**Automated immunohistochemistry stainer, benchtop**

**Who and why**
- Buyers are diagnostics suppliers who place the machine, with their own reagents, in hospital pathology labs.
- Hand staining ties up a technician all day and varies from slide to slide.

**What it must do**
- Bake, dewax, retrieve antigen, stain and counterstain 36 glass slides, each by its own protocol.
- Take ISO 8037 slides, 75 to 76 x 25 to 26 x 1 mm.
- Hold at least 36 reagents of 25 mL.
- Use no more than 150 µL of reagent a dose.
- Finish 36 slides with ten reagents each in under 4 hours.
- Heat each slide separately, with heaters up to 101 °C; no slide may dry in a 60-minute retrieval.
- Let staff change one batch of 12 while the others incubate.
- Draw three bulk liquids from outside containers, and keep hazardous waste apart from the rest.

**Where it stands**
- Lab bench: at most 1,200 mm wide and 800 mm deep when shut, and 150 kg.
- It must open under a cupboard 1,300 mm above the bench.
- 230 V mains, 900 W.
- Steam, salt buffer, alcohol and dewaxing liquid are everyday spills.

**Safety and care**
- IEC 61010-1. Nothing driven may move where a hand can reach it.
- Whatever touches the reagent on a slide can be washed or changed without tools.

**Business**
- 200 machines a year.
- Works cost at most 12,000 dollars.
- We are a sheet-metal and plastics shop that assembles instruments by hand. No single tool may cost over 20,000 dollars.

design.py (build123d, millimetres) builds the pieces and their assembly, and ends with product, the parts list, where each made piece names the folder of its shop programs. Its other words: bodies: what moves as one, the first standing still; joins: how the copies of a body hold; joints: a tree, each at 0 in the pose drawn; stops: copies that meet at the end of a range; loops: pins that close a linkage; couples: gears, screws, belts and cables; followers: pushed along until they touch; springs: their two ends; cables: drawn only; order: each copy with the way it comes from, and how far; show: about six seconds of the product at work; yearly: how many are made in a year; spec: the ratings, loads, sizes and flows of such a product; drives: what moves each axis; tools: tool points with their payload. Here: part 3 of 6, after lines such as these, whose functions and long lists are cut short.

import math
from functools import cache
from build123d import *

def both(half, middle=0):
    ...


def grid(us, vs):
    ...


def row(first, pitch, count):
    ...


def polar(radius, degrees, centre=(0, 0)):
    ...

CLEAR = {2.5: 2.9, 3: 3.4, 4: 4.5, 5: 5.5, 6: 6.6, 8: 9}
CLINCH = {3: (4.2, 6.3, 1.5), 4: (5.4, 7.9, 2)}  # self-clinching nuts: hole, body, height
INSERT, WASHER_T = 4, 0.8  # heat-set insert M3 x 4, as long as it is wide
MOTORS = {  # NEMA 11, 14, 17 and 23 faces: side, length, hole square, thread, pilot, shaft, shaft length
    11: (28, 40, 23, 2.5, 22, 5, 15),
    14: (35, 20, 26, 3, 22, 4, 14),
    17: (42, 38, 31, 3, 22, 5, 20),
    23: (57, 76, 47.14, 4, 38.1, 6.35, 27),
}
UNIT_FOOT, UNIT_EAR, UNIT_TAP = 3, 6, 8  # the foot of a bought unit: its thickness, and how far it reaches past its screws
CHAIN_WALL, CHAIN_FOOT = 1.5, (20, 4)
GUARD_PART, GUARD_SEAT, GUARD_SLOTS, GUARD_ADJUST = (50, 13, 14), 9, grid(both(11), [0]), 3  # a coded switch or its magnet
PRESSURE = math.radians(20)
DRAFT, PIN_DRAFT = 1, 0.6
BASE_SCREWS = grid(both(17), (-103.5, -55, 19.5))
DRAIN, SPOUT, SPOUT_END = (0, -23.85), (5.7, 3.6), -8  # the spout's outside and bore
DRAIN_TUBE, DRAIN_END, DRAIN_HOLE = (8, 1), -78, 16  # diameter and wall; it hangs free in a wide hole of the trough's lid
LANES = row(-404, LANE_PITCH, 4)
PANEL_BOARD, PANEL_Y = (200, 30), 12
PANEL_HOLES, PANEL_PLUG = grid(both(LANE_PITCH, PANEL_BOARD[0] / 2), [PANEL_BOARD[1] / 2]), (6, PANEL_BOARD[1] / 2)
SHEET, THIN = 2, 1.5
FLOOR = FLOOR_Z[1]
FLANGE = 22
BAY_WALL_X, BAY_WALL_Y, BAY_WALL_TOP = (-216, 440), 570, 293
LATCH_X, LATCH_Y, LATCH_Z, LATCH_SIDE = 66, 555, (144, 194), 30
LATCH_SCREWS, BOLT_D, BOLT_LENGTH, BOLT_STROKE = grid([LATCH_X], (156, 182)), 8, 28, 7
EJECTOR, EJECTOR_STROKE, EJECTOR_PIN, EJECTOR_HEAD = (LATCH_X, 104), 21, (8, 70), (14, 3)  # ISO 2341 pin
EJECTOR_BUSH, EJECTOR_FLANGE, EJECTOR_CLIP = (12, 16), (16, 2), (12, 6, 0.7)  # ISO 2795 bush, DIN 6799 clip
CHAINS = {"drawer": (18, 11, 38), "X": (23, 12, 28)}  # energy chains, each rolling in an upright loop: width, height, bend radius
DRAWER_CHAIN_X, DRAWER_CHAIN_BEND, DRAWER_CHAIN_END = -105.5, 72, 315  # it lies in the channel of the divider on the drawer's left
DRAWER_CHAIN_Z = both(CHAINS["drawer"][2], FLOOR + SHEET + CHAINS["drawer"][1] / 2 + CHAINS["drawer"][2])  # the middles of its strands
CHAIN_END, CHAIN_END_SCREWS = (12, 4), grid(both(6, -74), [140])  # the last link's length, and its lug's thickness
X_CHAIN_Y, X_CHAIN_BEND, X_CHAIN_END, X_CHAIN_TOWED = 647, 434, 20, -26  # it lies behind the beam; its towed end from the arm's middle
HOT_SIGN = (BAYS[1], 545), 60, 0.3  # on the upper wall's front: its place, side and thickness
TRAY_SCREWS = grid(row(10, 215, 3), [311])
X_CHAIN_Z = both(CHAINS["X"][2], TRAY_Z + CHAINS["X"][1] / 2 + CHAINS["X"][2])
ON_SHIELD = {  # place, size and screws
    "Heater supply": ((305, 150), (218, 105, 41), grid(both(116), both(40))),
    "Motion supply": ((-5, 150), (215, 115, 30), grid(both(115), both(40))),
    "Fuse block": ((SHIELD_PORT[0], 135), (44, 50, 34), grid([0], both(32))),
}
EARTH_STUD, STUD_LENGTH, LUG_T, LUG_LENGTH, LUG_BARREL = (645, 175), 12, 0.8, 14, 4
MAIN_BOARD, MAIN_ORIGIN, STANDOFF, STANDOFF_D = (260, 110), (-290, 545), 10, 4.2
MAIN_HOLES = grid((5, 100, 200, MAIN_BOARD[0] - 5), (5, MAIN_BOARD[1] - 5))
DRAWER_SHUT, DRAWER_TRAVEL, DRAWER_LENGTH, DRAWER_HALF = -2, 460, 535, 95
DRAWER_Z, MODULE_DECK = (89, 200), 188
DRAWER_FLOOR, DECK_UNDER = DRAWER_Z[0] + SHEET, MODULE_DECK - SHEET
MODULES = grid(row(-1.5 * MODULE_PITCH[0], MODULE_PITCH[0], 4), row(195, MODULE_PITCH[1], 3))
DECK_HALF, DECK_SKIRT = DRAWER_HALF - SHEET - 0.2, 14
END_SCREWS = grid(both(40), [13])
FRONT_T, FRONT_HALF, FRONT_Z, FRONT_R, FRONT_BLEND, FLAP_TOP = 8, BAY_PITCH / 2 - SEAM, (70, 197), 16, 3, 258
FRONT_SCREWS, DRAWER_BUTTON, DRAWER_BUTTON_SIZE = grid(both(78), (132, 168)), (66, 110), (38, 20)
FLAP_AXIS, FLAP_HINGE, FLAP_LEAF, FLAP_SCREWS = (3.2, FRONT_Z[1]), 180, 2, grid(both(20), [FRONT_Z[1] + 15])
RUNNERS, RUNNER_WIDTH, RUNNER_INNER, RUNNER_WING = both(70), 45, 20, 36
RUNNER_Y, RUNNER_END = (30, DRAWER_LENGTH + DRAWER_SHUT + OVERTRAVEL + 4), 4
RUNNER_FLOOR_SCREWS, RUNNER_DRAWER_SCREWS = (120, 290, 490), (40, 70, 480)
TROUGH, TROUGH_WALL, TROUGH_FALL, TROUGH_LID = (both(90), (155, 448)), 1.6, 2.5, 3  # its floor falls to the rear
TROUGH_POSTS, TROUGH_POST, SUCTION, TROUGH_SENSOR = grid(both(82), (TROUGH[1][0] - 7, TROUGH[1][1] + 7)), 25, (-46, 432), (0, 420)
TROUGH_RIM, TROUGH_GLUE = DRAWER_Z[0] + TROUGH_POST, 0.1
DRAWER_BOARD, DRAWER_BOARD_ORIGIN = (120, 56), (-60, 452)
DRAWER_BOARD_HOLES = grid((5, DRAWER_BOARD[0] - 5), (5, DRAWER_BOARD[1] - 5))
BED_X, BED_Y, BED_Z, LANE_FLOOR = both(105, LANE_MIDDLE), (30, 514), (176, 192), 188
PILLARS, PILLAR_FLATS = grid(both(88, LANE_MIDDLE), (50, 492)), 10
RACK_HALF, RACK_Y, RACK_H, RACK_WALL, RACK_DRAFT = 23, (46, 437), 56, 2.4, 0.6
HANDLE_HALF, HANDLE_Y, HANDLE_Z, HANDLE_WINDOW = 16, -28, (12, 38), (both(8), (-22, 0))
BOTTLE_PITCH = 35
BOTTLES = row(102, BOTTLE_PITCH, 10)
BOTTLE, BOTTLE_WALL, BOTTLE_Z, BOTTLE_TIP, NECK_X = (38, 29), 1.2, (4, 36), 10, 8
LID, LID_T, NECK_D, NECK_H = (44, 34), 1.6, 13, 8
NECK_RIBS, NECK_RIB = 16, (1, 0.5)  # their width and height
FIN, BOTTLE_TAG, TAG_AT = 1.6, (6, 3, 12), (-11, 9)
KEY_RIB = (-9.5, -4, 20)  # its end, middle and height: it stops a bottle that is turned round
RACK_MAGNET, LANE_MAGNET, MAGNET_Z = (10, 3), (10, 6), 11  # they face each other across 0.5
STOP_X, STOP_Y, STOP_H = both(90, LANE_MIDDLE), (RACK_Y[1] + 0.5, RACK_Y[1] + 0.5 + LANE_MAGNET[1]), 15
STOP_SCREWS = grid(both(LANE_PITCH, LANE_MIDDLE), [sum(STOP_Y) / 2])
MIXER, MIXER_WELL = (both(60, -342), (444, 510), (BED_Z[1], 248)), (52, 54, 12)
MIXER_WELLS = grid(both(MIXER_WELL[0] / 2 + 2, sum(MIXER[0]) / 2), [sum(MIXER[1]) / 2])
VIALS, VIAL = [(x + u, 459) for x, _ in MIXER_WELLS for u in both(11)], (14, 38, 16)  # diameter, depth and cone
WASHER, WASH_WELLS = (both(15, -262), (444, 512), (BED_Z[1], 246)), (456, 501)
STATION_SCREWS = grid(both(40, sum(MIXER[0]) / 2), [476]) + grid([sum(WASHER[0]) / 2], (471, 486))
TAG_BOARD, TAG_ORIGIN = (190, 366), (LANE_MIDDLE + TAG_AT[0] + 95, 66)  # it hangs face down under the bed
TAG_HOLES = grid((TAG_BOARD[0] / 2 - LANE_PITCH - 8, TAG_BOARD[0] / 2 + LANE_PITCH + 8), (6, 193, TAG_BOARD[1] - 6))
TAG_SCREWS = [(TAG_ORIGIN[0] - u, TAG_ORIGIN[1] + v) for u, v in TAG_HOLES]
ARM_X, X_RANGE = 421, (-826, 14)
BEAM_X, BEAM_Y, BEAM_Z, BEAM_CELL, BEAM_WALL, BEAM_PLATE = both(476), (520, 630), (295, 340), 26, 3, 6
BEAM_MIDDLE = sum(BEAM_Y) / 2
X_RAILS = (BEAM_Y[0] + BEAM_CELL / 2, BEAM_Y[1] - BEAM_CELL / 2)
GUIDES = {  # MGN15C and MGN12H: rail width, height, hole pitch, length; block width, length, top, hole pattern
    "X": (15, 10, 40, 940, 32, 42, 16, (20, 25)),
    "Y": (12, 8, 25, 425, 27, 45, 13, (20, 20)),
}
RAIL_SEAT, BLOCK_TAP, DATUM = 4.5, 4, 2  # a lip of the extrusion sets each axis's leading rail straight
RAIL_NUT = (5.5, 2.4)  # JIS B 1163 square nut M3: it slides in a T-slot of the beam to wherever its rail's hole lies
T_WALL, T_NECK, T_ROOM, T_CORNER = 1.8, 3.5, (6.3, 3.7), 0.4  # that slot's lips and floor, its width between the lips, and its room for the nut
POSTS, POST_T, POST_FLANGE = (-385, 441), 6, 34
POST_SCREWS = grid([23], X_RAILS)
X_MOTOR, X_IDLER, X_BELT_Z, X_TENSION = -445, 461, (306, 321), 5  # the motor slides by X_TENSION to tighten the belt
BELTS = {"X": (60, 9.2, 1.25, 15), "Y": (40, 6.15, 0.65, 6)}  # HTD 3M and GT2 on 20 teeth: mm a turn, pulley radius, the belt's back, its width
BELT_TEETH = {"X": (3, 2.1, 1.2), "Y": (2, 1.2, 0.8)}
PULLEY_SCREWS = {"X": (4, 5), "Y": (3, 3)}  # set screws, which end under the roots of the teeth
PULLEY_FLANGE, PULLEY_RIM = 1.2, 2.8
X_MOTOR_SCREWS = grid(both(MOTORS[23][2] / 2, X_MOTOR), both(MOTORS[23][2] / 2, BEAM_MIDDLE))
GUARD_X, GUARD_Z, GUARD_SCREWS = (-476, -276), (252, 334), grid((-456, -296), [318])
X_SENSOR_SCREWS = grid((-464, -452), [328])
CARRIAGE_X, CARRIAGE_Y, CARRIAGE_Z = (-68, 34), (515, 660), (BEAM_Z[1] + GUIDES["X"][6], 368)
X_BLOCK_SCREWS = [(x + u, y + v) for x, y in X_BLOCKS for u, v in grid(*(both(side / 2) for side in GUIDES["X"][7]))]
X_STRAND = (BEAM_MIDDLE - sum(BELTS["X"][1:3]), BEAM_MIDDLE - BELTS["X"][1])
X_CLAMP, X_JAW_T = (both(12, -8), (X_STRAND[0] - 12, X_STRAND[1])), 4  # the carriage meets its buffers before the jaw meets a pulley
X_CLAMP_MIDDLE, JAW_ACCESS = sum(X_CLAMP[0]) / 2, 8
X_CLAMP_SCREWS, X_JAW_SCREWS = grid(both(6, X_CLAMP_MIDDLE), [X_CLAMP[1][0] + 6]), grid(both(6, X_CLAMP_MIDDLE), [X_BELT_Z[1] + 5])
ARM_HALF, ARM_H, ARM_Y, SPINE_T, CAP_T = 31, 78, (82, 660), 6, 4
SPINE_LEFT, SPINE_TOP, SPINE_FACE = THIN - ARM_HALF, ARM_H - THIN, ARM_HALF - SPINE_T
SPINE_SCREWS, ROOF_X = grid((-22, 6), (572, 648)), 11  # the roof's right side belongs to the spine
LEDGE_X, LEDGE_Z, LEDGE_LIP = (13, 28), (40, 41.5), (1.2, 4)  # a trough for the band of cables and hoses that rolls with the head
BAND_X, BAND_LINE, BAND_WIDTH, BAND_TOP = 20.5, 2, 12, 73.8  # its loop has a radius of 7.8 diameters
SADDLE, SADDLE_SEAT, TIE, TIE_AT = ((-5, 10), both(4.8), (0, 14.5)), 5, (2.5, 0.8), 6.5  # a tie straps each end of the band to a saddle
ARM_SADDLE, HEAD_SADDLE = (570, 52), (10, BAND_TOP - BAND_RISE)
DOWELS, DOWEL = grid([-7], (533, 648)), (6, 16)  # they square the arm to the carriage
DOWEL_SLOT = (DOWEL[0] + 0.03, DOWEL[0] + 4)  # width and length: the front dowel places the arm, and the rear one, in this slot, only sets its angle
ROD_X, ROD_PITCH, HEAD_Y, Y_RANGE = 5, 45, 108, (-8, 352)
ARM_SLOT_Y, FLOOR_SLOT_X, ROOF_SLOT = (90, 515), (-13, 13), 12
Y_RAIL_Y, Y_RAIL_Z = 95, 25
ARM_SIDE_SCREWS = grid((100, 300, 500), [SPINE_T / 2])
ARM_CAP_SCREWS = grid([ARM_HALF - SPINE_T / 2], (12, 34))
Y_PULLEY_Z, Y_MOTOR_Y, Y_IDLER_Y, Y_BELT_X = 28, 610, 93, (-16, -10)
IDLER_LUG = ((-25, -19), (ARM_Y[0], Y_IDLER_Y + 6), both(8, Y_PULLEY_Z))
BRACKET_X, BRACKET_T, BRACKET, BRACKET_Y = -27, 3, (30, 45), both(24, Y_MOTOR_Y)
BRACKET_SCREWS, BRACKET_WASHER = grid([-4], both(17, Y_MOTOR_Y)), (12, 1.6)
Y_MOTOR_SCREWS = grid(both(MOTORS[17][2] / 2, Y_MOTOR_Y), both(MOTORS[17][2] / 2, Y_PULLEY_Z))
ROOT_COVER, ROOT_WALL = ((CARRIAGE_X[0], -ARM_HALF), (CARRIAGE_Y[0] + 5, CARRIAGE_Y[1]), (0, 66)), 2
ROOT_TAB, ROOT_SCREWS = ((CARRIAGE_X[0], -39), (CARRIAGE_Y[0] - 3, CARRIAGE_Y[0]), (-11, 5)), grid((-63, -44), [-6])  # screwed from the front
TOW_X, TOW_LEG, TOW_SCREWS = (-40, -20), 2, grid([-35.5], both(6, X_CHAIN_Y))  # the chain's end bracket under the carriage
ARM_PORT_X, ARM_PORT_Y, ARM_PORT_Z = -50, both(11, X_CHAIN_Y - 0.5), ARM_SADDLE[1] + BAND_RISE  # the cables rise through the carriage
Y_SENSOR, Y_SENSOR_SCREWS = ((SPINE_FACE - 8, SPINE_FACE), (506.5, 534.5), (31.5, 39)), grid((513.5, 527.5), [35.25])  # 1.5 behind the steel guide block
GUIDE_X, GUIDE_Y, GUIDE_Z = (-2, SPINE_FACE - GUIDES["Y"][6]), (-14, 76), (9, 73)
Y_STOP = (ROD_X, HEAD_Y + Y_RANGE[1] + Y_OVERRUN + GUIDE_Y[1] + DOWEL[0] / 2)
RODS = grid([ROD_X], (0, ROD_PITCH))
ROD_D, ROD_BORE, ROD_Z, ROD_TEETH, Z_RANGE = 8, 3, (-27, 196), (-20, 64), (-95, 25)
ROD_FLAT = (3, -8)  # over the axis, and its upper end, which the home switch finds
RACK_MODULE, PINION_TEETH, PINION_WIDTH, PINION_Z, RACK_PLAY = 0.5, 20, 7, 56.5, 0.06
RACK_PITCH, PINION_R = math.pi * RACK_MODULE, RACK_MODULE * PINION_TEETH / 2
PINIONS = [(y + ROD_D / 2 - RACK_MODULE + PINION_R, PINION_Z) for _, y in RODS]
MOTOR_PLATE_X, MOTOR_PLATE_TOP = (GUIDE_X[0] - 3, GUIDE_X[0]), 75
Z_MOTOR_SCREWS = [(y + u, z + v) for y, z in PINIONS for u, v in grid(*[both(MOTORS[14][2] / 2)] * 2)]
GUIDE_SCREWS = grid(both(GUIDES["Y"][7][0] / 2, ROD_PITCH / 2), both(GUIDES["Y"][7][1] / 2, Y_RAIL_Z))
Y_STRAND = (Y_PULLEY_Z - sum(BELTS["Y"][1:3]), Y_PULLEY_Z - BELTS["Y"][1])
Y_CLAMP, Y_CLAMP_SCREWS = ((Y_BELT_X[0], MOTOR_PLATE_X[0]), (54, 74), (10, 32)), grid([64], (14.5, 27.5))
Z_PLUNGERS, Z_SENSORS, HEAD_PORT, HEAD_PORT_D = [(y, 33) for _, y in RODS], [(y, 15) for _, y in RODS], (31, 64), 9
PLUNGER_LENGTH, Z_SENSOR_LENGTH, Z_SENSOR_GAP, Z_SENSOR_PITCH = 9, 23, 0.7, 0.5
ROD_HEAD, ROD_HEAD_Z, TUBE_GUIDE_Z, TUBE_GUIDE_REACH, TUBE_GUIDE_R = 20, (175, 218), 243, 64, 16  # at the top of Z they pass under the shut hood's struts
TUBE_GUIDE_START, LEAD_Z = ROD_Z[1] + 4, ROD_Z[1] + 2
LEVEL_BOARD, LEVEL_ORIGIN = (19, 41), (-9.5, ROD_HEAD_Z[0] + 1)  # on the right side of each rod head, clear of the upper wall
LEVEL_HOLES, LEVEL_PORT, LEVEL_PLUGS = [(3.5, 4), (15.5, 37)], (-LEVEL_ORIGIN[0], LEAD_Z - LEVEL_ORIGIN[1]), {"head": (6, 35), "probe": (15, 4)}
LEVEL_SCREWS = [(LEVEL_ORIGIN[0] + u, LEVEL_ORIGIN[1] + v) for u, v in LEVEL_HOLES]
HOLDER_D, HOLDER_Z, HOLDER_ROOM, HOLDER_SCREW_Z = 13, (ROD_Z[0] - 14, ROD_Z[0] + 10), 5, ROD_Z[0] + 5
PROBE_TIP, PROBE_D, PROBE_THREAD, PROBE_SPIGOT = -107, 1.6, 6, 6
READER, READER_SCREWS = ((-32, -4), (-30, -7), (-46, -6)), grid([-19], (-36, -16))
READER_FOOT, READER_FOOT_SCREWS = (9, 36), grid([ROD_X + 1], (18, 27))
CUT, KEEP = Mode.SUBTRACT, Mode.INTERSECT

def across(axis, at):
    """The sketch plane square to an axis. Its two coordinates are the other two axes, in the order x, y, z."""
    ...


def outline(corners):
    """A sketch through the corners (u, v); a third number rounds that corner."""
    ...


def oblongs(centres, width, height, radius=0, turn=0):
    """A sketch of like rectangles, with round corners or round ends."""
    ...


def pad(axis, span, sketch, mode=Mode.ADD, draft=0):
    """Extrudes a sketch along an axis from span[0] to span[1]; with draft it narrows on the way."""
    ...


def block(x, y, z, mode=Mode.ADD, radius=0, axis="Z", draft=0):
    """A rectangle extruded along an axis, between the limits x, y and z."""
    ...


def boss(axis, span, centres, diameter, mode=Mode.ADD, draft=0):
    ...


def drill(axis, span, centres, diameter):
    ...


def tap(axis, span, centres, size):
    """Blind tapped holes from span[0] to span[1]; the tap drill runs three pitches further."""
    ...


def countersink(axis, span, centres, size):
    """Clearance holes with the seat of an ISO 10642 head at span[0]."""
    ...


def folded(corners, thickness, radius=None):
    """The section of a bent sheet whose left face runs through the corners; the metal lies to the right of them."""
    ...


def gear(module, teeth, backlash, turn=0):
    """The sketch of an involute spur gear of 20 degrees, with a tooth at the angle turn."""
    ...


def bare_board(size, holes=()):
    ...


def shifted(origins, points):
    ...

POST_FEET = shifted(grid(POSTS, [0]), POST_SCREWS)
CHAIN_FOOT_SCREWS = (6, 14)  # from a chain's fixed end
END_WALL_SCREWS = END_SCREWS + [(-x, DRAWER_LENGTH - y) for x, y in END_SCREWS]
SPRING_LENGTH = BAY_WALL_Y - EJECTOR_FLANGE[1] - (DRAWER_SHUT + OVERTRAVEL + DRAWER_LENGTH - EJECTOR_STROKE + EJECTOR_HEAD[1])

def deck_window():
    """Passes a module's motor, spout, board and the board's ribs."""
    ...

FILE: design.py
@cache
def make_module_deck():
    through, low = (DECK_UNDER, MODULE_DECK), MODULE_DECK - DECK_SKIRT
    with BuildSketch() as windows:
        with Locations(*MODULES):
            add(deck_window())
    with BuildPart() as deck:
        pad("Y", (0, DRAWER_LENGTH), folded([(-DECK_HALF, low), (-DECK_HALF, MODULE_DECK), (DECK_HALF, MODULE_DECK), (DECK_HALF, low)], SHEET))
        pad("Z", through, windows.sketch, CUT)
        drill("Z", through, shifted(MODULES, BASE_SCREWS), 2.5)
        drill("Z", through, END_WALL_SCREWS, CLEAR[3])
    return deck.part


@cache
def trough_form(wall=0):
    (x0, x1), (y0, y1) = TROUGH
    floor = Plane((0, y1, DRAWER_FLOOR + wall), z_dir=(0, *polar(1, 90 - TROUGH_FALL)))
    with BuildPart() as form:
        block((x0 + wall, x1 - wall), (y0 + wall, y1 - wall), (TROUGH_RIM - TROUGH_GLUE, DRAWER_FLOOR), radius=16 - wall, draft=10)
        split(bisect_by=floor)
        fillet(form.faces().filter_by(GeomType.PLANE).sort_by(SortBy.AREA)[-2].edges(), 6 - wall)
    return form.part


@cache
def make_drain_trough():
    with BuildPart() as trough:
        add(trough_form())
        add(trough_form(TROUGH_WALL), mode=CUT)
    return trough.part


@cache
def make_trough_lid():
    """Twelve tubes bring the modules' waste down through it, each with 4 to spare all round, and a hose draws it off."""
    (x0, x1), (y0, y1), plate = *TROUGH, (TROUGH_RIM, TROUGH_RIM + TROUGH_LID)
    ear = 2 * (TROUGH_POSTS[-1][1] - y1)
    half = [(x1, y0 - ear, 6), (x1, y1 + ear, 6), (x1 - 16, y1 + ear, 6), (x1 - 16, y1, 4)]
    with BuildPart() as lid:
        pad("Z", plate, outline(half + [(-x, y, r) for x, y, r in half[::-1]]))
        drill("Z", plate, shifted(MODULES, [DRAIN]), DRAIN_HOLE)
        drill("Z", plate, [SUCTION], 4.2)
        drill("Z", plate, TROUGH_POSTS, CLEAR[3])
    return lid.part


def front_panel(span, end, screws):
    """A drawer's front or flap at the left end (-1), in the middle (0) or at the right end (1) of the row of three, whose rim is rounded and blended."""
    rim = span[span != FRONT_Z]
    corners = [(side * FRONT_HALF, z, FRONT_R * ((side, z) == (end, rim))) for side, z in ((-1, span[0]), (1, span[0]), (1, span[1]), (-1, span[1]))]
    with BuildPart() as panel:
        pad("Y", (-FRONT_T, 0), outline(corners))
        fillet(panel.edges().group_by(Axis.Y)[0].filter_by(lambda edge: abs(edge.center().Z - rim) < FRONT_R or edge.center().X * end > FRONT_HALF - FRONT_R), FRONT_BLEND)
        drill("Y", (0, -INSERT - 1.5), screws, INSERT)
        if span == FRONT_Z:
            pad("Y", (-FRONT_T, 0), oblongs([DRAWER_BUTTON], DRAWER_BUTTON_SIZE[0] - 4, DRAWER_BUTTON_SIZE[1] - 4, DRAWER_BUTTON_SIZE[1] / 2), CUT)
    return panel.part


FLAP_Z = (FRONT_Z[1] + 0.1, FLAP_TOP)


@cache
def make_left_drawer_front():
    return front_panel(FRONT_Z, -1, FRONT_SCREWS)


@cache
def make_middle_drawer_front():
    return front_panel(FRONT_Z, 0, FRONT_SCREWS)


@cache
def make_right_drawer_front():
    return front_panel(FRONT_Z, 1, FRONT_SCREWS)


@cache
def make_left_flap():
    return front_panel(FLAP_Z, -1, FLAP_SCREWS)


@cache
def make_middle_flap():
    return front_panel(FLAP_Z, 0, FLAP_SCREWS)


@cache
def make_right_flap():
    return front_panel(FLAP_Z, 1, FLAP_SCREWS)


@cache
def make_flap_hinge_foot():
    y, z = FLAP_AXIS
    with BuildPart() as foot:
        block(both(FLAP_HINGE / 2), (y - 2, FLANGE), (MODULE_DECK, MODULE_DECK + FLAP_LEAF))
        block(both(FLAP_HINGE / 2), both(2, y), (MODULE_DECK, z))
        boss("X", both(FLAP_HINGE / 2), [FLAP_AXIS], 6)
        block(both(FLAP_HINGE / 4 + 0.05), both(4, y), both(4, z), CUT)
        boss("X", both(FLAP_HINGE / 4 + 0.05), [FLAP_AXIS], 3)
        drill("Z", (MODULE_DECK, MODULE_DECK + FLAP_LEAF), END_SCREWS, CLEAR[3])
    return foot.part


@cache
def make_flap_hinge_leaf():
    with BuildPart() as leaf:
        block(both(FLAP_HINGE / 6), (0, FLAP_LEAF), (FLAP_AXIS[1] + 0.5, FLAP_AXIS[1] + FLANGE))
        boss("X", both(FLAP_HINGE / 4), [FLAP_AXIS], 6)
        drill("X", both(FLAP_HINGE / 4), [FLAP_AXIS], 2.9)  # it grips its pin
        drill("Y", (0, FLAP_LEAF), FLAP_SCREWS, CLEAR[3])
    return leaf.part


@cache
def make_runner_channel():
    (y0, y1), bed = RUNNER_Y, FLOOR + RUNNER_END
    with BuildPart() as channel:
        block(both(RUNNER_WIDTH / 2), RUNNER_Y, (FLOOR, DRAWER_Z[0] - 1))
        block(both(RUNNER_WING / 2), (y0 + RUNNER_END, y1 - RUNNER_END), (bed, bed + 5), CUT)
        block(both(RUNNER_INNER / 2), (y0, y1 - RUNNER_END), (bed, DRAWER_Z[0]), CUT)
        countersink("Z", (bed, FLOOR), grid([0], RUNNER_FLOOR_SCREWS), 4)
    return channel.part

@cache
def make_runner_bar():
    bed, wing = FLOOR + RUNNER_END, RUNNER_Y[0] + RUNNER_END - DRAWER_SHUT + DRAWER_TRAVEL
    with BuildPart() as bar:
        block(both(RUNNER_INNER / 2 - 0.05), (FLANGE + 8, DRAWER_LENGTH), (bed + 0.05, DRAWER_Z[0]))
        block(both(RUNNER_WING / 2 - 0.05), (wing, DRAWER_LENGTH), (bed + 0.05, bed + 4.95))
        drill("Z", (bed, DRAWER_Z[0]), grid([0], RUNNER_DRAWER_SCREWS), 4)
    return bar.part


@cache
def make_drawer_board():
    return bare_board(DRAWER_BOARD, DRAWER_BOARD_HOLES)


# ---------------------------------------------------------------- reagent bay
@cache
def make_lane_bed():
    (low, top), width = BED_Z, 2 * RACK_HALF + 0.6
    with BuildPart() as bed:
        block(BED_X, BED_Y, BED_Z)
        start = BED_Y[0] - 10
        pad("Z", (LANE_FLOOR, top), oblongs(grid(LANES, [(start + RACK_Y[1]) / 2]), width, RACK_Y[1] - start, 3.5), CUT)
        drill("Z", BED_Z, PILLARS, CLEAR[5])
        drill("Z", (top, LANE_FLOOR - 5.5), PILLARS, 10)
        drill("Z", BED_Z, STATION_SCREWS, CLEAR[4])
        drill("Z", BED_Z, grid([sum(WASHER[0]) / 2], WASH_WELLS), 10)
        drill("Z", BED_Z, STOP_SCREWS, CLEAR[3])
        tap("Z", (low, low + 7.5), TAG_SCREWS, 3)
    return bed.part


@cache
def make_magnet_bar():
    low = BED_Z[1]
    with BuildPart() as bar:
        block(STOP_X, STOP_Y, (low, low + STOP_H))
        drill("Y", STOP_Y, grid(LANES, [LANE_FLOOR + MAGNET_Z]), LANE_MAGNET[0] + 0.1)
        tap("Z", (low, low + 10.5), STOP_SCREWS, 3)
    return bar.part


def magnet_slot():
    """In a rack's rear wall, open downward."""
    half = RACK_MAGNET[0] / 2
    return both(half + 0.2), (RACK_Y[1] - RACK_MAGNET[1], RACK_Y[1] + 1), (0, MAGNET_Z + half + 0.1)


@cache
def make_reagent_rack():
    (y0, y1), (parting, top) = RACK_Y, HANDLE_Z
    inner = 2 * (RACK_HALF - RACK_WALL)
    lead = BOTTLES[0] - BOTTLE_PITCH / 2 - 1
    with BuildPart() as rack:
        for end in (0, RACK_H):
            block(both(RACK_HALF), RACK_Y, (parting, end), radius=4, draft=RACK_DRAFT)
        block(both(HANDLE_HALF), (HANDLE_Y, y0 + RACK_WALL), HANDLE_Z, radius=4, draft=DRAFT)
        pad("Z", (RACK_H, RACK_WALL), oblongs(grid([0], BOTTLES), inner, BOTTLE_PITCH - 2, 2), CUT, draft=RACK_DRAFT)
        block(both(inner / 2), (y0 + RACK_WALL, lead), (RACK_H, RACK_WALL), CUT, radius=2, draft=RACK_DRAFT)
        block(both(HANDLE_HALF - RACK_WALL), (HANDLE_Y + RACK_WALL, y0 - 0.5), (parting, top - RACK_WALL), CUT, radius=2, draft=DRAFT)
        block(*HANDLE_WINDOW, (top - RACK_WALL, top), CUT, radius=2, draft=DRAFT)
        end, middle, height = KEY_RIB
        pad("Z", (RACK_WALL, height), oblongs(grid([(end - inner / 2) / 2], [y + middle for y in BOTTLES]), inner / 2 + end, RACK_WALL - 0.4), draft=RACK_DRAFT)
        block(*magnet_slot(), CUT)
    return rack.part


def bottle_form(wall):
    """A square shoulder over a funnel that ends under the neck."""
    (width, depth), (tip, shoulder) = BOTTLE, BOTTLE_Z
    with BuildPart() as form:
        for z, x, size in ((tip + wall, NECK_X, (BOTTLE_TIP, BOTTLE_TIP)), (shoulder, 0, (width - 1, depth - 1)), (RACK_H, 0, BOTTLE)):
            with BuildSketch(Plane.XY.offset(z)):
                with Locations((x, 0)):
                    RectangleRounded(size[0] - 2 * wall, size[1] - 2 * wall, 3 - wall)
        loft(ruled=True)
    return form.part


@cache
def make_reagent_bottle():
    with BuildPart() as bottle:
        add(bottle_form(0))
        block(both(BOTTLE[0] / 2 - 1.5), both(FIN / 2), (BOTTLE_Z[1], BOTTLE_Z[0] - 1), draft=RACK_DRAFT)  # this fin carries the tag upright, 25 over the middle of its antenna
        add(bottle_form(BOTTLE_WALL), mode=CUT)
    return bottle.part


@cache
def make_bottle_lid():
    top = RACK_H + LID_T
    with BuildPart() as lid:
        pad("Z", (RACK_H, top), oblongs([(0, 0)], *LID, 3))
        pad("Z", (RACK_H, RACK_H - 1.5), oblongs([(0, 0)], BOTTLE[0] - 2 * BOTTLE_WALL - 0.2, BOTTLE[1] - 2 * BOTTLE_WALL - 0.2, 1.8))
        pad("Z", (RACK_H, RACK_H - 1.5), oblongs([(0, 0)], BOTTLE[0] - 4 * BOTTLE_WALL, BOTTLE[1] - 4 * BOTTLE_WALL, 0.8), CUT)
        boss("Z", (top, top + NECK_H), [(NECK_X, 0)], NECK_D, draft=DRAFT)
        for turn in row(0, 360 / NECK_RIBS, NECK_RIBS // 2):
            pad("Z", (top, top + NECK_H - 1), oblongs([(NECK_X, 0)], NECK_D + 2 * NECK_RIB[1], NECK_RIB[0], turn=turn), draft=DRAFT)
        boss("Z", (RACK_H, top + NECK_H), [(NECK_X, 0)], NECK_D - 3, CUT, draft=DRAFT)
        boss("Z", (top, top + 0.5), [(-NECK_X - 1, 0)], NECK_D)  # seat of the label
    return lid.part


@cache
def make_mixing_tray():
    """Chromogen is mixed in four conical vials, which lift out and are thrown away."""
    (width, length, depth), (low, top) = MIXER_WELL, MIXER[2]
    with BuildPart() as tray:
        block(*MIXER, radius=4)
        pad("Z", (top, top - depth), oblongs(MIXER_WELLS, width, length, 7), CUT)
        drill("Z", (low, top - depth), VIALS, VIAL[0] + 0.5)
        tap("Z", (low, low + 10), STATION_SCREWS[:2], 4)
    return tray.part


@cache
def make_wash_well():
    (low, top), wells = WASHER[2], grid([sum(WASHER[0]) / 2], WASH_WELLS)
    with BuildPart() as well:
        block(*WASHER, radius=4)
        drill("Z", (top, top - 36), wells, 14)
        drill("Z", (low, top), wells, 5)
        drill("Z", (low, low + 8), wells, 6)  # M6 port
        tap("Z", (low, low + 10), STATION_SCREWS[2:], 4)
    return well.part


@cache
def make_tag_board():
    return bare_board(TAG_BOARD, TAG_HOLES)


@cache
def make_main_board():
    return bare_board(MAIN_BOARD, MAIN_HOLES)


@cache
def make_panel_board():
    return bare_board(PANEL_BOARD, PANEL_HOLES)


@cache
def make_level_board():
    return bare_board(LEVEL_BOARD, LEVEL_HOLES + [LEVEL_PORT])


# ---------------------------------------------------------------- gantry
def rail_holes(axis):
    pitch, length = GUIDES[axis][2:4]
    count = math.ceil(length / pitch)
    return row(-pitch * (count - 1) / 2, pitch, count)


X_RAIL_SCREWS = grid(rail_holes("X")[:1] + rail_holes("X")[2::3], X_RAILS)
Y_RAIL_MIDDLE = Y_RAIL_Y + GUIDES["Y"][3] / 2
Y_RAIL_SCREWS = grid([Y_RAIL_MIDDLE + y for y in rail_holes("Y")[2::3]], [Y_RAIL_Z])


@cache
def make_rail(axis):
    width, height, _, length = GUIDES[axis][:4]
    holes = grid(rail_holes(axis), [0])
    with BuildPart() as rail:
        block(both(length / 2), both(width / 2), (0, height))
        pad("X", both(length / 2), oblongs(grid(both(width / 2), [height - 2.5]), 2, 2), CUT)
        drill("Z", (0, height), holes, CLEAR[3])
        drill("Z", (height, height - RAIL_SEAT), holes, 6)
    return rail.part


def block_holes(axis):
    return grid(*(both(side / 2) for side in GUIDES[axis][7]))


@cache
def make_guide_block(axis):
    rail, height, _, _, width, length, top, _ = GUIDES[axis]
    with BuildPart() as slider:
        block(both(length / 2), both(width / 2), (3, top))
        block(both(length / 2), both(rail / 2 + 0.03), (0, height + 0.03), CUT)
        pad("X", both(length / 2), oblongs(grid(both(rail / 2), [height - 2.5]), 1.94, 1.94))
        drill("Z", (top, top - BLOCK_TAP), block_holes(axis), 3)
    return slider.part


@cache
def make_pulley(axis, bore, set_screw=False):
    """Twenty teeth between two flanges; the belt begins at z = 0."""
    _, radius, _, width = BELTS[axis]
    with BuildPart() as pulley:
        boss("Z", (-0.3 - PULLEY_FLANGE, width + 0.3 + PULLEY_FLANGE), [(0, 0)], 2 * (radius + PULLEY_RIM))
        drill("Z", (-0.3, width + 0.3), [(0, 0)], 2 * (radius + PULLEY_RIM))
        boss("Z", (-0.3, width + 0.3), [(0, 0)], 2 * radius)
        drill("Z", (-2, width + 2), [(0, 0)], bore)
        if set_screw:
            drill("X", (0, radius), [(0, width / 2)], PULLEY_SCREWS[axis][0])
    return pulley.part


IDLER_STUDS = {"X": (X_BELT_Z[0] - BEAM_Z[0] - BEAM_PLATE, 6), "Y": (Y_BELT_X[0] - IDLER_LUG[0][1], 4)}  # from its seat to the belt; thread


@cache
def make_idler_stud(axis):
    (rise, thread), top = IDLER_STUDS[axis], BELTS[axis][3] + 0.35 + PULLEY_FLANGE
    with BuildPart() as stud:
        boss("Z", (-rise - 6, top), [(0, 0)], thread)
        boss("Z", (-rise, -0.35 - PULLEY_FLANGE), [(0, 0)], thread + 4)
        boss("Z", (top, top + 0.4), [(0, 0)], thread + 3)
    return stud.part


@cache
def make_belt(axis, centres):
    _, radius, thickness, width = BELTS[axis]
    with BuildPart() as belt:
        for r, mode in ((radius + thickness, Mode.ADD), (radius, CUT)):
            pad("Z", (0, width), oblongs([(centres / 2, 0)], centres + 2 * r, 2 * r, r), mode)
    return belt.part


@cache
def make_rail_nut():
    """It bears on z = 0."""
    side, height = RAIL_NUT
    with BuildPart() as nut:
        block(both(side / 2), both(side / 2), (0, height))
        drill("Z", (0, height), [(0, 0)], 3)
    return nut.part


def beam_section():
    (y0, y1), (low, top) = BEAM_Y, BEAM_Z
    floor, cell = low + BEAM_PLATE, BEAM_CELL
    rooms = grid(X_RAILS, [top - T_WALL - T_ROOM[1] / 2])
    with BuildSketch() as section:
        add(outline([(y0, low), (y1, low), (y1, top), (y1 - cell, top), (y1 - cell, floor), (y0 + cell, floor), (y0 + cell, top), (y0, top)]))
        add(oblongs(grid(X_RAILS, [(low + top) / 2]), cell - 2 * BEAM_WALL, top - low - 2 * BEAM_PLATE, 2), mode=CUT)
        add(oblongs([(X_RAILS[0] - (GUIDES["X"][0] + DATUM) / 2, top + DATUM / 2)], DATUM, DATUM))
        add(oblongs(rooms, T_ROOM[0] + 2 * T_WALL, T_ROOM[1] + 2 * T_WALL, T_CORNER))
        add(oblongs(rooms, *T_ROOM, T_CORNER), mode=CUT)
        add(oblongs(grid(X_RAILS, [top - T_WALL / 2]), T_NECK, T_WALL), mode=CUT)
    return section.sketch


def motor_slots():
    """For the pilot and the screws of the NEMA 23 face."""
    with BuildSketch() as slots:
        for centres, width in (([(X_MOTOR, BEAM_MIDDLE)], MOTORS[23][4] + 0.2), (X_MOTOR_SCREWS, CLEAR[4])):
            add(oblongs(centres, width + X_TENSION, width, width / 2))
    return slots.sketch


@cache
def make_x_beam():
    (y0, y1), low = BEAM_Y, BEAM_Z[0]
    floor = (low, low + BEAM_PLATE)
    with BuildPart() as beam:
        pad("X", BEAM_X, beam_section())
        drill("Z", floor, POST_FEET, 5)
        pad("Z", floor, motor_slots(), CUT)
        drill("Z", floor, [(X_IDLER, BEAM_MIDDLE)], IDLER_STUDS["X"][1])
        drill("Y", (y0, y0 + BEAM_WALL), GUARD_SCREWS, 3)
        drill("Y", (y1, y1 - BEAM_WALL), X_SENSOR_SCREWS + TRAY_SCREWS, 3)
        drill("Y", (y1, y1 - BEAM_CELL), shifted([(ARM_X, 0)], X_JAW_SCREWS), JAW_ACCESS)  # for the belt jaw's screws and their driver
    return beam.part


@cache
def make_beam_post():
    with BuildPart() as post:
        pad("Y", (BEAM_Y[0] + 2, BEAM_Y[1] - 2), folded([(POST_FLANGE, FLOOR), (0, FLOOR), (0, BEAM_Z[0]), (POST_FLANGE, BEAM_Z[0])], POST_T))
        drill("Z", (FLOOR, BEAM_Z[0]), POST_SCREWS, CLEAR[5])
        drill("X", (0, POST_T), [(BEAM_MIDDLE + 10, 150)], 60)  # way for cables and tubes
    return post.part


@cache
def make_motor_guard():
    through = (BEAM_Y[0] - THIN, BEAM_Y[0])
    with BuildPart() as guard:
        block(GUARD_X, through, GUARD_Z, radius=3, axis="Y")
        drill("Y", through, GUARD_SCREWS, CLEAR[3])
    return guard.part


@cache
def make_x_carriage():
    top = CARRIAGE_Z[1]
    with BuildPart() as carriage:
        block(CARRIAGE_X, CARRIAGE_Y, CARRIAGE_Z, radius=2)
        drill("Z", CARRIAGE_Z, X_BLOCK_SCREWS + TOW_SCREWS, CLEAR[3])
        tap("Y", (CARRIAGE_Y[0], CARRIAGE_Y[0] + 8), [(x, top + z) for x, z in ROOT_SCREWS], 3)
        block(both(6, ARM_PORT_X), ARM_PORT_Y, CARRIAGE_Z, CUT, radius=3.5)
        drill("Z", CARRIAGE_Z, DOWELS, DOWEL[0])
        drill("Z", (top, top - 5), X_BLOCK_SCREWS, 6.5)
        drill("Z", CARRIAGE_Z, X_CLAMP_SCREWS, CLEAR[4])
        drill("Z", (top, top - 5), X_CLAMP_SCREWS, 8)
        drill("Z", CARRIAGE_Z, SPINE_SCREWS, 5)
    return carriage.part


@cache
def make_x_belt_clamp():
    (low, top), under = X_BELT_Z, CARRIAGE_Z[0]
    with BuildPart() as clamp:
        block(*X_CLAMP, (low, under))
        block(X_CLAMP[0], X_STRAND, (low, top + 0.5), CUT)
        tap("Z", (under, under - 10), X_CLAMP_SCREWS, 4)
        drill("Y", X_CLAMP[1], X_JAW_SCREWS, 3)
    return clamp.part


@cache
def make_x_belt_jaw():
    through, (pitch, groove, depth), (low, top) = (X_STRAND[1], X_STRAND[1] + X_JAW_T), BELT_TEETH["X"], X_BELT_Z
    with BuildPart() as jaw:
        block(X_CLAMP[0], through, (low, top + 14), radius=1, axis="Y")
        pad("Y", (through[0], through[0] + depth), oblongs(grid(row(X_CLAMP_MIDDLE - 3 * pitch, pitch, 7), [(low + top) / 2]), groove, top - low + 3, groove / 2), CUT)
        drill("Y", through, X_JAW_SCREWS, CLEAR[3])
    return jaw.part


def spine_section():
    (edge, wall), (under, top), (lip, rise) = LEDGE_X, LEDGE_Z, LEDGE_LIP
    roof = [(ARM_HALF, ARM_H), (ROOF_X, ARM_H), (ROOF_X, SPINE_TOP), (wall, SPINE_TOP)]
    ledge = [(wall, top), (edge + lip, top), (edge + lip, top + rise), (edge, top + rise), (edge, under), (SPINE_FACE, under)]
    seat = Y_RAIL_Z - GUIDES["Y"][0] / 2
    datum = [(SPINE_FACE, seat), (SPINE_FACE - DATUM, seat), (SPINE_FACE - DATUM, seat - DATUM), (SPINE_FACE, seat - DATUM)]
    return outline([(SPINE_LEFT, 0), (ARM_HALF, 0), *roof, *ledge, *datum, (SPINE_FACE, SPINE_T), (SPINE_LEFT, SPINE_T)])


def floor_slot():
    (x0, x1), (y0, y1) = FLOOR_SLOT_X, ARM_SLOT_Y
    return oblongs([((x0 + x1) / 2, (y0 + y1) / 2)], x1 - x0, y1 - y0, 6)


def dowel_slot():
    width, length = DOWEL_SLOT
    return oblongs(DOWELS[1:], width, length, width / 2)


@cache
def make_arm_spine():
    floor = (0, SPINE_T)
    with BuildPart() as spine:
        pad("Y", ARM_Y, spine_section())
        pad("Z", floor, floor_slot(), CUT)
        drill("Z", floor, SPINE_SCREWS, CLEAR[5])
        drill("Z", floor, BRACKET_SCREWS, 4)
        drill("Z", floor, [DOWELS[0], Y_STOP], DOWEL[0])
        pad("Z", floor, dowel_slot(), CUT)
        drill("X", (SPINE_FACE, ARM_HALF), Y_RAIL_SCREWS + Y_SENSOR_SCREWS, 3)
        tap("X", (SPINE_LEFT, SPINE_LEFT + 7), ARM_SIDE_SCREWS, 3)
        drill("X", (LEDGE_X[1], ARM_HALF), [ARM_SADDLE], 3)
        tap("Y", (ARM_Y[0], ARM_Y[0] + 8), ARM_CAP_SCREWS, 3)
    return spine.part


@cache
def make_arm_cover():
    """With the root cover off and its three screws out, it is drawn to the left, past rods, motor and cables, and then to the front."""
    side, roof = (-ARM_HALF, SPINE_LEFT), (SPINE_TOP, ARM_H)
    with BuildPart() as cover:
        pad("Y", ARM_Y, folded([(-ARM_HALF, 0), (-ARM_HALF, ARM_H), (ROOF_X - 0.3, ARM_H)], THIN))
        block((ROD_X - ROOF_SLOT / 2, ARM_HALF), ARM_SLOT_Y, roof, CUT, radius=ROOF_SLOT / 2)
        block(side, (BRACKET_Y[0], ARM_Y[1] + 5), (-5, ARM_PORT_Z + 4), CUT, radius=2, axis="X")  # the Y motor and the cables stand out here
        pad("X", side, oblongs(grid((215, 375), [ARM_H - 14]), 110, 5, 2.5), CUT)  # vents
        drill("X", side, ARM_SIDE_SCREWS, CLEAR[3])
    return cover.part


@cache
def make_band_saddle():
    """It is screwed on at z = 0. The band lies across its rounded back, and the tie passes through the slot at its root."""
    length = SADDLE[2][1]
    with BuildPart() as saddle:
        block(*SADDLE, radius=2)
        block(both(TIE[0] / 2 + 0.25, TIE_AT), SADDLE[1], (length - BAND_WIDTH - TIE[1] - 0.5, length - BAND_WIDTH), CUT)
        drill("Z", SADDLE[2], [(0, 0)], CLEAR[3])
        drill("Z", (SADDLE_SEAT, length), [(0, 0)], 6.2)
    return saddle.part


@cache
def make_arm_cap():
    plate = (ARM_Y[0] - CAP_T, ARM_Y[0])
    with BuildPart() as cap:
        block(both(ARM_HALF), plate, (0, ARM_H), radius=2, axis="Y")
        block(*IDLER_LUG)
        drill("X", IDLER_LUG[0], [(Y_IDLER_Y, Y_PULLEY_Z)], IDLER_STUDS["Y"][1])
        drill("Y", plate, ARM_CAP_SCREWS, CLEAR[3])
    return cap.part


def bracket_section():
    (width, height), x, z, t = BRACKET, BRACKET_X, SPINE_T, BRACKET_T
    return outline([(x, z), (x + width, z), (x + width, z + t), (x + t, z + t), (x + t, z + height), (x, z + height)])


@cache
def make_y_motor_bracket():
    upright = (BRACKET_X, BRACKET_X + BRACKET_T)
    with BuildPart() as bracket:
        pad("Y", BRACKET_Y, bracket_section())
        drill("X", upright, [(Y_MOTOR_Y, Y_PULLEY_Z)], MOTORS[17][4] + 0.2)  # NEMA 17 pilot
        drill("X", upright, Y_MOTOR_SCREWS, CLEAR[3])
        drill("Z", (SPINE_T, SPINE_T + BRACKET_T), BRACKET_SCREWS, 6.5)  # wide, to tighten the belt
    return bracket.part


@cache
def make_root_cover():
    """It covers the Y motor and the cables, and is drawn off to the left; its tab is screwed to the carriage's front edge."""
    (x0, x1), (y0, y1), (low, top) = ROOT_COVER
    tab_x, tab_y, tab_z = ROOT_TAB
    with BuildPart() as cover:
        block(*ROOT_COVER)
        fillet(cover.edges().group_by(Axis.X)[0].filter_by(lambda edge: edge.center().Z > low + 1), 4)
        block(tab_x, (tab_y[0], y0 + 4), (low, tab_z[1]))
        block((x0 + ROOT_WALL, x1), (y0 + ROOT_WALL, y1 - ROOT_WALL), (low, top - ROOT_WALL), CUT)
        block(*ROOT_TAB)
        drill("Y", tab_y, ROOT_SCREWS, CLEAR[3])
    return cover.part


@cache
def make_rod_guide():
    """The Y carriage's block: both racks slide in it."""
    with BuildPart() as guide:
        block(GUIDE_X, GUIDE_Y, GUIDE_Z, radius=2, axis="X")
        drill("X", (GUIDE_X[0], ROD_X + PINION_WIDTH / 2 + 1), PINIONS, 2 * (PINION_R + RACK_MODULE) + 2)
        drill("X", GUIDE_X, GUIDE_SCREWS, CLEAR[3])
        drill("X", (GUIDE_X[0], GUIDE_X[0] + 3), Y_CLAMP_SCREWS, CLEAR[3])  # room for the screws' tips
        drill("X", GUIDE_X, Z_PLUNGERS, CLEAR[4])
        drill("X", GUIDE_X, Z_SENSORS, CLEAR[5])
        drill("X", GUIDE_X, [(HEAD_PORT[0] - 1.5, HEAD_PORT[1])], HEAD_PORT_D + 4)
        drill("Z", GUIDE_Z, RODS, ROD_D + 0.08)
        tap("Z", (GUIDE_Z[0], GUIDE_Z[0] + 8), READER_FOOT_SCREWS, 3)
        tap("X", (GUIDE_X[1], GUIDE_X[1] - 8), [HEAD_SADDLE], 3)
    return guide.part


@cache
def make_z_motor_plate():
    with BuildPart() as plate:
        block(MOTOR_PLATE_X, GUIDE_Y, (GUIDE_Z[0], MOTOR_PLATE_TOP), radius=2, axis="X")
        drill("X", MOTOR_PLATE_X, PINIONS, MOTORS[14][4] + 0.3)  # NEMA 14 pilot
        countersink("X", MOTOR_PLATE_X[::-1], Z_MOTOR_SCREWS, 3)
        drill("X", MOTOR_PLATE_X, GUIDE_SCREWS, CLEAR[3])
        drill("X", MOTOR_PLATE_X, Y_CLAMP_SCREWS, 3)
        drill("X", MOTOR_PLATE_X, Z_PLUNGERS, 4)
        drill("X", MOTOR_PLATE_X, Z_SENSORS, 5)  # M5 x 0.5
        drill("X", MOTOR_PLATE_X, [HEAD_PORT], HEAD_PORT_D)
    return plate.part


@cache
def make_y_belt_clamp():
    """The belt is pushed into its toothed slot from the side."""
    (pitch, groove, depth), (low, top) = BELT_TEETH["Y"], Y_STRAND
    with BuildPart() as clamp:
        block(*Y_CLAMP, radius=2, axis="X")
        block(Y_BELT_X, Y_CLAMP[1], (low - 0.05, top + 0.05), CUT)
        pad("X", Y_BELT_X, oblongs(grid(row(Y_CLAMP[1][0] + pitch, pitch, 9), [top + depth / 2]), groove, depth), CUT)
        drill("X", Y_CLAMP[0], Y_CLAMP_SCREWS, CLEAR[3])
    return clamp.part


@cache
def make_reader_bracket():
    face, top, (y0, y1) = READER[0][1], GUIDE_Z[0], READER_FOOT
    low, leg = READER[2][0], (face, face + SHEET)
    with BuildPart() as bracket:
        pad("Y", READER_FOOT, folded([(face, low), (face, top), (GUIDE_X[1] - 1, top)], SHEET))
        block(leg, (READER[1][0] + 3, y0), READER[2])
        drill("X", leg, READER_SCREWS, CLEAR[3])
        drill("Z", (top - SHEET, top), READER_FOOT_SCREWS, CLEAR[3])
    return bracket.part


@cache
def make_z_rack():
    """A hollow rod with its teeth toward +y; the probe's tube and lead run through it."""
    line = ROD_D / 2 - RACK_MODULE
    flanks = [(y, RACK_PITCH / 4 + RACK_PLAY / 2 + (y - line) * math.tan(PRESSURE)) for y in (line - 1.25 * RACK_MODULE, ROD_D / 2 + 0.1)]
    with BuildSketch() as gaps:
        with Locations(*grid([0], [PINION_Z + k * RACK_PITCH for k in range(*ROD_TEETH)])):
            Polygon(*[(y, -half) for y, half in flanks], *flanks[::-1], align=None)
    with BuildPart() as rod:
        boss("Z", ROD_Z, [(0, 0)], ROD_D)
        drill("Z", ROD_Z, [(0, 0)], ROD_BORE)
        block((-ROD_D, -ROD_FLAT[0]), both(ROD_D), (ROD_Z[0], ROD_FLAT[1]), CUT)
        pad("X", both(ROD_D), gaps.sketch, CUT)
    return rod.part


@cache
def make_z_pinion():
    with BuildPart() as pinion:
        pad("Z", both(PINION_WIDTH / 2), gear(RACK_MODULE, PINION_TEETH, RACK_PLAY))
        drill("Z", both(PINION_WIDTH / 2), [(0, 0)], MOTORS[14][5] - 0.02)  # pressed on the motor's shaft
    return pinion.part


ROD_HEAD_SCREWS = grid([0], (ROD_HEAD_Z[0] + 12, ROD_HEAD_Z[1] - 9))


@cache
def make_rod_head():
    with BuildPart() as head:
        block(both(ROD_HEAD / 2), both(ROD_HEAD / 2), ROD_HEAD_Z)
        drill("Z", ROD_HEAD_Z, [(0, 0)], ROD_D + 0.05)
        drill("X", (-ROD_HEAD / 2, 0), ROD_HEAD_SCREWS, 3)
        tap("X", (ROD_HEAD / 2, ROD_HEAD / 2 - 5.2), LEVEL_SCREWS, 3)
        drill("X", (ROD_HEAD / 2, 0), [(0, LEAD_Z)], 3.2)  # the level board's leads
    return head.part


@cache
def make_tube_guide():
    with BuildPart() as guide:
        with BuildLine(Plane.XZ) as path:
            FilletPolyline((0, TUBE_GUIDE_START), (0, TUBE_GUIDE_Z), (-TUBE_GUIDE_REACH, TUBE_GUIDE_Z), radius=TUBE_GUIDE_R)
        with BuildSketch(Plane.XY.offset(TUBE_GUIDE_START)):
            Circle(ROD_D / 2)
            Circle(ROD_D / 2 - 1, mode=CUT)
        sweep(path=path.line)
    return guide.part


@cache
def make_probe_holder():
    """It insulates the needle from the rack. With the hose on the needle's spigot it slides onto the rack unturned, and a set screw holds it."""
    low, top = HOLDER_Z
    with BuildPart() as holder:
        boss("Z", HOLDER_Z, [(0, 0)], HOLDER_D)
        drill("Z", HOLDER_Z, [(0, 0)], 4)
        drill("Z", (low + PROBE_THREAD, top), [(0, 0)], HOLDER_ROOM)
        drill("Z", (ROD_Z[0], top), [(0, 0)], ROD_D + 0.1)
        drill("X", (-HOLDER_D / 2, 0), [(0, HOLDER_SCREW_Z)], 3)
    return holder.part


@cache
def make_probe():
    end = HOLDER_Z[0]
    with BuildPart() as probe:
        boss("Z", (end + PROBE_THREAD, end), [(0, 0)], 4)
        boss("Z", (end, end - 4), [(0, 0)], 6)
        boss("Z", (end + PROBE_THREAD + PROBE_SPIGOT, PROBE_TIP), [(0, 0)], PROBE_D)
        drill("Z", (end + PROBE_THREAD + PROBE_SPIGOT, PROBE_TIP), [(0, 0)], PROBE_D / 2)
    return probe.part


# ---------------------------------------------------------------- other bought units
@cache
def make_unit(size, screws=()):
    """A cased unit that stands on z = 0; with screws, on a foot that they pass through from above."""
    with BuildPart() as unit:
        block(both(size[0] / 2), both(size[1] / 2), (0, size[2]), radius=min(size) / 12)
        if screws:
            block(*[both(max(values) + UNIT_EAR) for values in zip(*screws)], (0, UNIT_FOOT), radius=3)
            drill("Z", (0, UNIT_FOOT), screws, CLEAR[4])
    return unit.part


def make_on_shield(name):
    _, size, screws = ON_SHIELD[name]
    return make_unit(size, tuple(screws))


@cache
def make_disc(diameter, height, bore=0):
    with BuildPart() as disc:
        boss("Z", (0, height), [(0, 0)], diameter)
        if bore:
            drill("Z", (0, height), [(0, 0)], bore)
    return disc.part


@cache
def make_hexagon(flats, height, bore):
    with BuildPart() as hexagon:
        with BuildSketch():
            RegularPolygon(flats / 2, 6, major_radius=False)
            Circle(bore / 2, mode=CUT)
        extrude(amount=height)
    return hexagon.part


@cache
def make_panel_part(face, body, depth, radius, proud=1.5, wall=0):
    """A button, socket or display: its bezel lies on z = 0, its body goes through the panel, and two barbs catch behind the wall."""
    with BuildPart() as part:
        for (width, height), span, r in ((face, (0, proud), radius + 2), (body, (0, -depth), radius)):
            if width == height <= 2 * r:
                boss("Z", span, [(0, 0)], width)
            else:
                pad("Z", span, oblongs([(0, 0)], width, height, r))
        for side in (-1, 1) if wall else ():
            edge = side * body[1] / 2
            pad("X", both(1.5), outline([(edge - side, -wall), (edge + side * 0.5, -wall), (edge - side * 0.3, -wall - 1.8), (edge - side, -wall - 1.8)]))
    return part.part


@cache
def make_bush(rim, body, bore, sheet=0):
    with BuildPart() as bush:
        add(make_panel_part((rim, rim), (body, body), 5, body, 1.2, sheet))
        drill("Z", (1.2, -5), [(0, 0)], bore)
    return bush.part


def make_grommet(hole):
    return make_bush(hole + 3, hole - 0.1, hole - 3, SHEET)


@cache
def make_earth_lug():
    with BuildPart() as lug:
        boss("Z", (0, LUG_T), [(0, 0)], 8)
        block(both(1.5), (0, LUG_LENGTH / 2 + 1), (0, LUG_T))
        boss("Y", (LUG_LENGTH / 2, LUG_LENGTH), [(0, LUG_BARREL / 2)], LUG_BARREL)
        drill("Z", (0, LUG_T), [(0, 0)], 4.3)
    return lug.part

@cache
def make_clinch_nut(size):
    shank, body, height = CLINCH[size]
    with BuildPart() as nut:
        boss("Z", (0, height), [(0, 0)], body)
        boss("Z", (0, -0.9), [(0, 0)], shank)
        drill("Z", (height, -0.9), [(0, 0)], size)
    return nut.part


@cache
def make_insert():
    with BuildPart() as insert:
        boss("Z", (0, -INSERT), [(0, 0)], INSERT)
        drill("Z", (0, -INSERT), [(0, 0)], 3)
    return insert.part


@cache
def make_plunger():
    """Its sprung pin ends at z = 0, on the rack."""
    with BuildPart() as plunger:
        boss("Z", (0, 0.5), [(0, 0)], 2)
        boss("Z", (0.5, PLUNGER_LENGTH), [(0, 0)], 4)
        block(both(2), both(0.3), (PLUNGER_LENGTH - 1, PLUNGER_LENGTH), CUT)
    return plunger.part


@cache
def make_chain(name, fixed, towed):
    """An energy chain bent upright about the y axis, with strands of these lengths toward -x: the lower one ends in a threaded foot."""
    width, height, radius = CHAINS[name]
    with BuildPart() as chain:
        for wall, mode in ((0, Mode.ADD), (CHAIN_WALL, CUT)):
            with BuildSketch(across("Y", 0)):
                Circle(radius + height / 2 - wall)
                Circle(radius - height / 2 + wall, mode=CUT)
                split(bisect_by=Plane.YZ)
                for length, z in ((fixed, -radius), (towed, radius)):
                    add(oblongs([(-length / 2, z)], length, height - 2 * wall))
            extrude(amount=width / 2 - wall, both=True, mode=mode)
        span, screws = chain_foot(name, fixed)
        block((-fixed - CHAIN_FOOT[0], -fixed), both(width / 2), span)
        drill("Z", span, screws, 3)
    return chain.part


def chain_foot(name, fixed):
    _, height, radius = CHAINS[name]
    low = -radius - height / 2
    return (low, low + CHAIN_FOOT[1]), [(-fixed - x, 0) for x in CHAIN_FOOT_SCREWS]


@cache
def make_chain_end():
    """The last link of a drawer's chain: its lug lies on the back of the rear wall."""
    (width, height, _), (length, thickness), z = CHAINS["drawer"], CHAIN_END, DRAWER_CHAIN_Z[1]
    (left, right), (last, level), lug = both(width / 2, DRAWER_CHAIN_X), CHAIN_END_SCREWS[-1], (DRAWER_LENGTH, DRAWER_LENGTH + thickness)
    with BuildPart() as end:
        pad("Y", lug, outline([(left, z), (left, level - 6, 5), (last + 6, level - 6, 3), (last + 6, level + 6, 3), (right, level + 6), (right, z)]))
        for wall, mode in ((0, Mode.ADD), (CHAIN_WALL, CUT)):
            block((left + wall, right - wall), (DRAWER_LENGTH, DRAWER_LENGTH + length), both(height / 2 - wall, z), mode)
        drill("Y", lug, CHAIN_END_SCREWS, CLEAR[3])
    return end.part


TOW_Z = (X_CHAIN_Z[1] + CHAINS["X"][1] / 2 + 0.2, CARRIAGE_Z[0])


@cache
def make_x_chain_end():
    """The towed bracket of the arm's chain: its two cheeks take the last link between them."""
    width, height, _ = CHAINS["X"]
    low, half = X_CHAIN_Z[1] - height / 4, width / 2 + 0.2
    with BuildPart() as end:
        block(TOW_X, both(half + TOW_LEG, X_CHAIN_Y), (low, TOW_Z[1]))
        block(TOW_X, both(half, X_CHAIN_Y), (low, TOW_Z[0]), CUT)
        drill("Z", TOW_Z, TOW_SCREWS, 3)
    return end.part


@cache
def make_band_tie(side):
    """Drawn tight round a saddle and the band on its upper (1) or lower (-1) side."""
    (width, thickness), half, end = TIE, SADDLE[1][1], SADDLE[2][1]
    along, low, top = both(width / 2, TIE_AT), *sorted((-side * half, side * (half + BAND_LINE)))
    with BuildPart() as tie:
        block(along, (low - thickness, top + thickness), (end - BAND_WIDTH - thickness, end + thickness), radius=thickness, axis="X")
        block(along, (low, top), (end - BAND_WIDTH, end), CUT)
        block(both(width / 2 + 1, TIE_AT), sorted(-side * (half + step) for step in (0.1, 4)), both(2.4, end - BAND_WIDTH / 2))
    return tie.part


@cache
def make_guard_part():
    """A coded switch or its magnet. It stands on z = 0, and its slots let it be set."""
    (length, width, height), slot = GUARD_PART, CLEAR[3] + GUARD_ADJUST
    with BuildPart() as part:
        block(both(length / 2), both(width / 2), (0, height), radius=2)
        pad("Z", (0, height), oblongs(GUARD_SLOTS, slot, CLEAR[3], CLEAR[3]), CUT)
        pad("Z", (GUARD_SEAT, height), oblongs(GUARD_SLOTS, slot + 3, CLEAR[3] + 3, slot), CUT)
    return part.part


@cache
def make_latch_case():
    (low, top), axis = LATCH_Z, [(LATCH_X, LATCH_Y)]
    with BuildPart() as case:
        block(both(LATCH_SIDE / 2, LATCH_X), (BAY_WALL_Y - LATCH_SIDE, BAY_WALL_Y), LATCH_Z, radius=2)
        drill("Z", (low, low + BOLT_LENGTH), axis, BOLT_D + 0.1)
        drill("Z", LATCH_Z, axis, 3.1)
        drill("Y", (BAY_WALL_Y, BAY_WALL_Y - UNIT_TAP), LATCH_SCREWS, 4)
    return case.part


@cache
def make_latch_bolt():
    """Sprung down and drawn up by its coil, or by the knob on top. The striker lifts it by its bevel."""
    tip, top, axis = LATCH_Z[0] - BOLT_STROKE, LATCH_Z[1], [(LATCH_X, LATCH_Y)]
    front = LATCH_Y - BOLT_D / 2
    with BuildPart() as bolt:
        boss("Z", (tip, tip + BOLT_LENGTH), axis, BOLT_D)
        boss("Z", (tip + BOLT_LENGTH, top), axis, 3)
        boss("Z", (top, top + 4), axis, BOLT_D)
        pad("X", both(BOLT_D, LATCH_X), outline([(front, tip), (front + BOLT_STROKE, tip), (front, tip + BOLT_STROKE)]), CUT)
    return bolt.part


@cache
def make_ejector_bush():
    """Its flange lies on z = 0."""
    with BuildPart() as bush:
        boss("Z", (0, EJECTOR_FLANGE[1]), [(0, 0)], EJECTOR_FLANGE[0])
        boss("Z", (0, EJECTOR_FLANGE[1] - EJECTOR_BUSH[1]), [(0, 0)], EJECTOR_BUSH[0])
        drill("Z", (EJECTOR_FLANGE[1], -EJECTOR_BUSH[1]), [(0, 0)], EJECTOR_PIN[0])
    return bush.part


@cache
def make_ejector_pin():
    """The underside of its head lies on z = 0."""
    (d, length), (_, groove, clip), seat = EJECTOR_PIN, EJECTOR_CLIP, -SPRING_LENGTH - EJECTOR_BUSH[1]
    with BuildPart() as pin:
        boss("Z", (0, EJECTOR_HEAD[1]), [(0, 0)], EJECTOR_HEAD[0])
        boss("Z", (0, seat + 0.05), [(0, 0)], d - 0.06)
        boss("Z", (seat + 0.05, seat - clip), [(0, 0)], groove)
        boss("Z", (seat - clip, -length), [(0, 0)], d - 0.06)
        chamfer(pin.edges().sort_by(Axis.Z)[0], 0.5)
    return pin.part


@cache
def make_ejector_clip():
    outside, groove, thickness = EJECTOR_CLIP
    with BuildPart() as clip:
        add(make_disc(outside, thickness, groove))
        block((0, outside), both(groove / 2 - 0.4), (0, thickness), CUT)
    return clip.part


@cache
def make_dowel():
    with BuildPart() as dowel:
        boss("Z", (0, DOWEL[1]), [(0, 0)], DOWEL[0])
        chamfer(dowel.edges().filter_by(GeomType.CIRCLE), 0.6)
    return dowel.part


@cache
def make_vial():
    """It hangs by its rim on z = 0."""
    d, depth, cone = VIAL
    with BuildPart() as vial:
        boss("Z", (0, 2), [(0, 0)], d + 2.5)
        for wall, mode in ((0, Mode.ADD), (1, CUT)):
            boss("Z", (2, cone - depth), [(0, 0)], d - 2 * wall, mode)
            boss("Z", (cone - depth, wall - depth), [(0, 0)], d - 2 * wall, mode, draft=18)
    return vial.part


@cache
def make_bottle_tag():
    width, thickness, height = BOTTLE_TAG
    with BuildPart() as tag:
        block(both(width / 2), (0, thickness), both(height / 2))
    return tag.part


@cache
def make_hot_sign():
    """A triangle, point up; its back lies on z = 0."""
    _, side, thickness = HOT_SIGN
    with BuildPart() as sign:
        pad("Z", (0, thickness), outline([(*polar(side / math.sqrt(3), turn), 3) for turn in (90, 210, 330)]))
    return sign.part
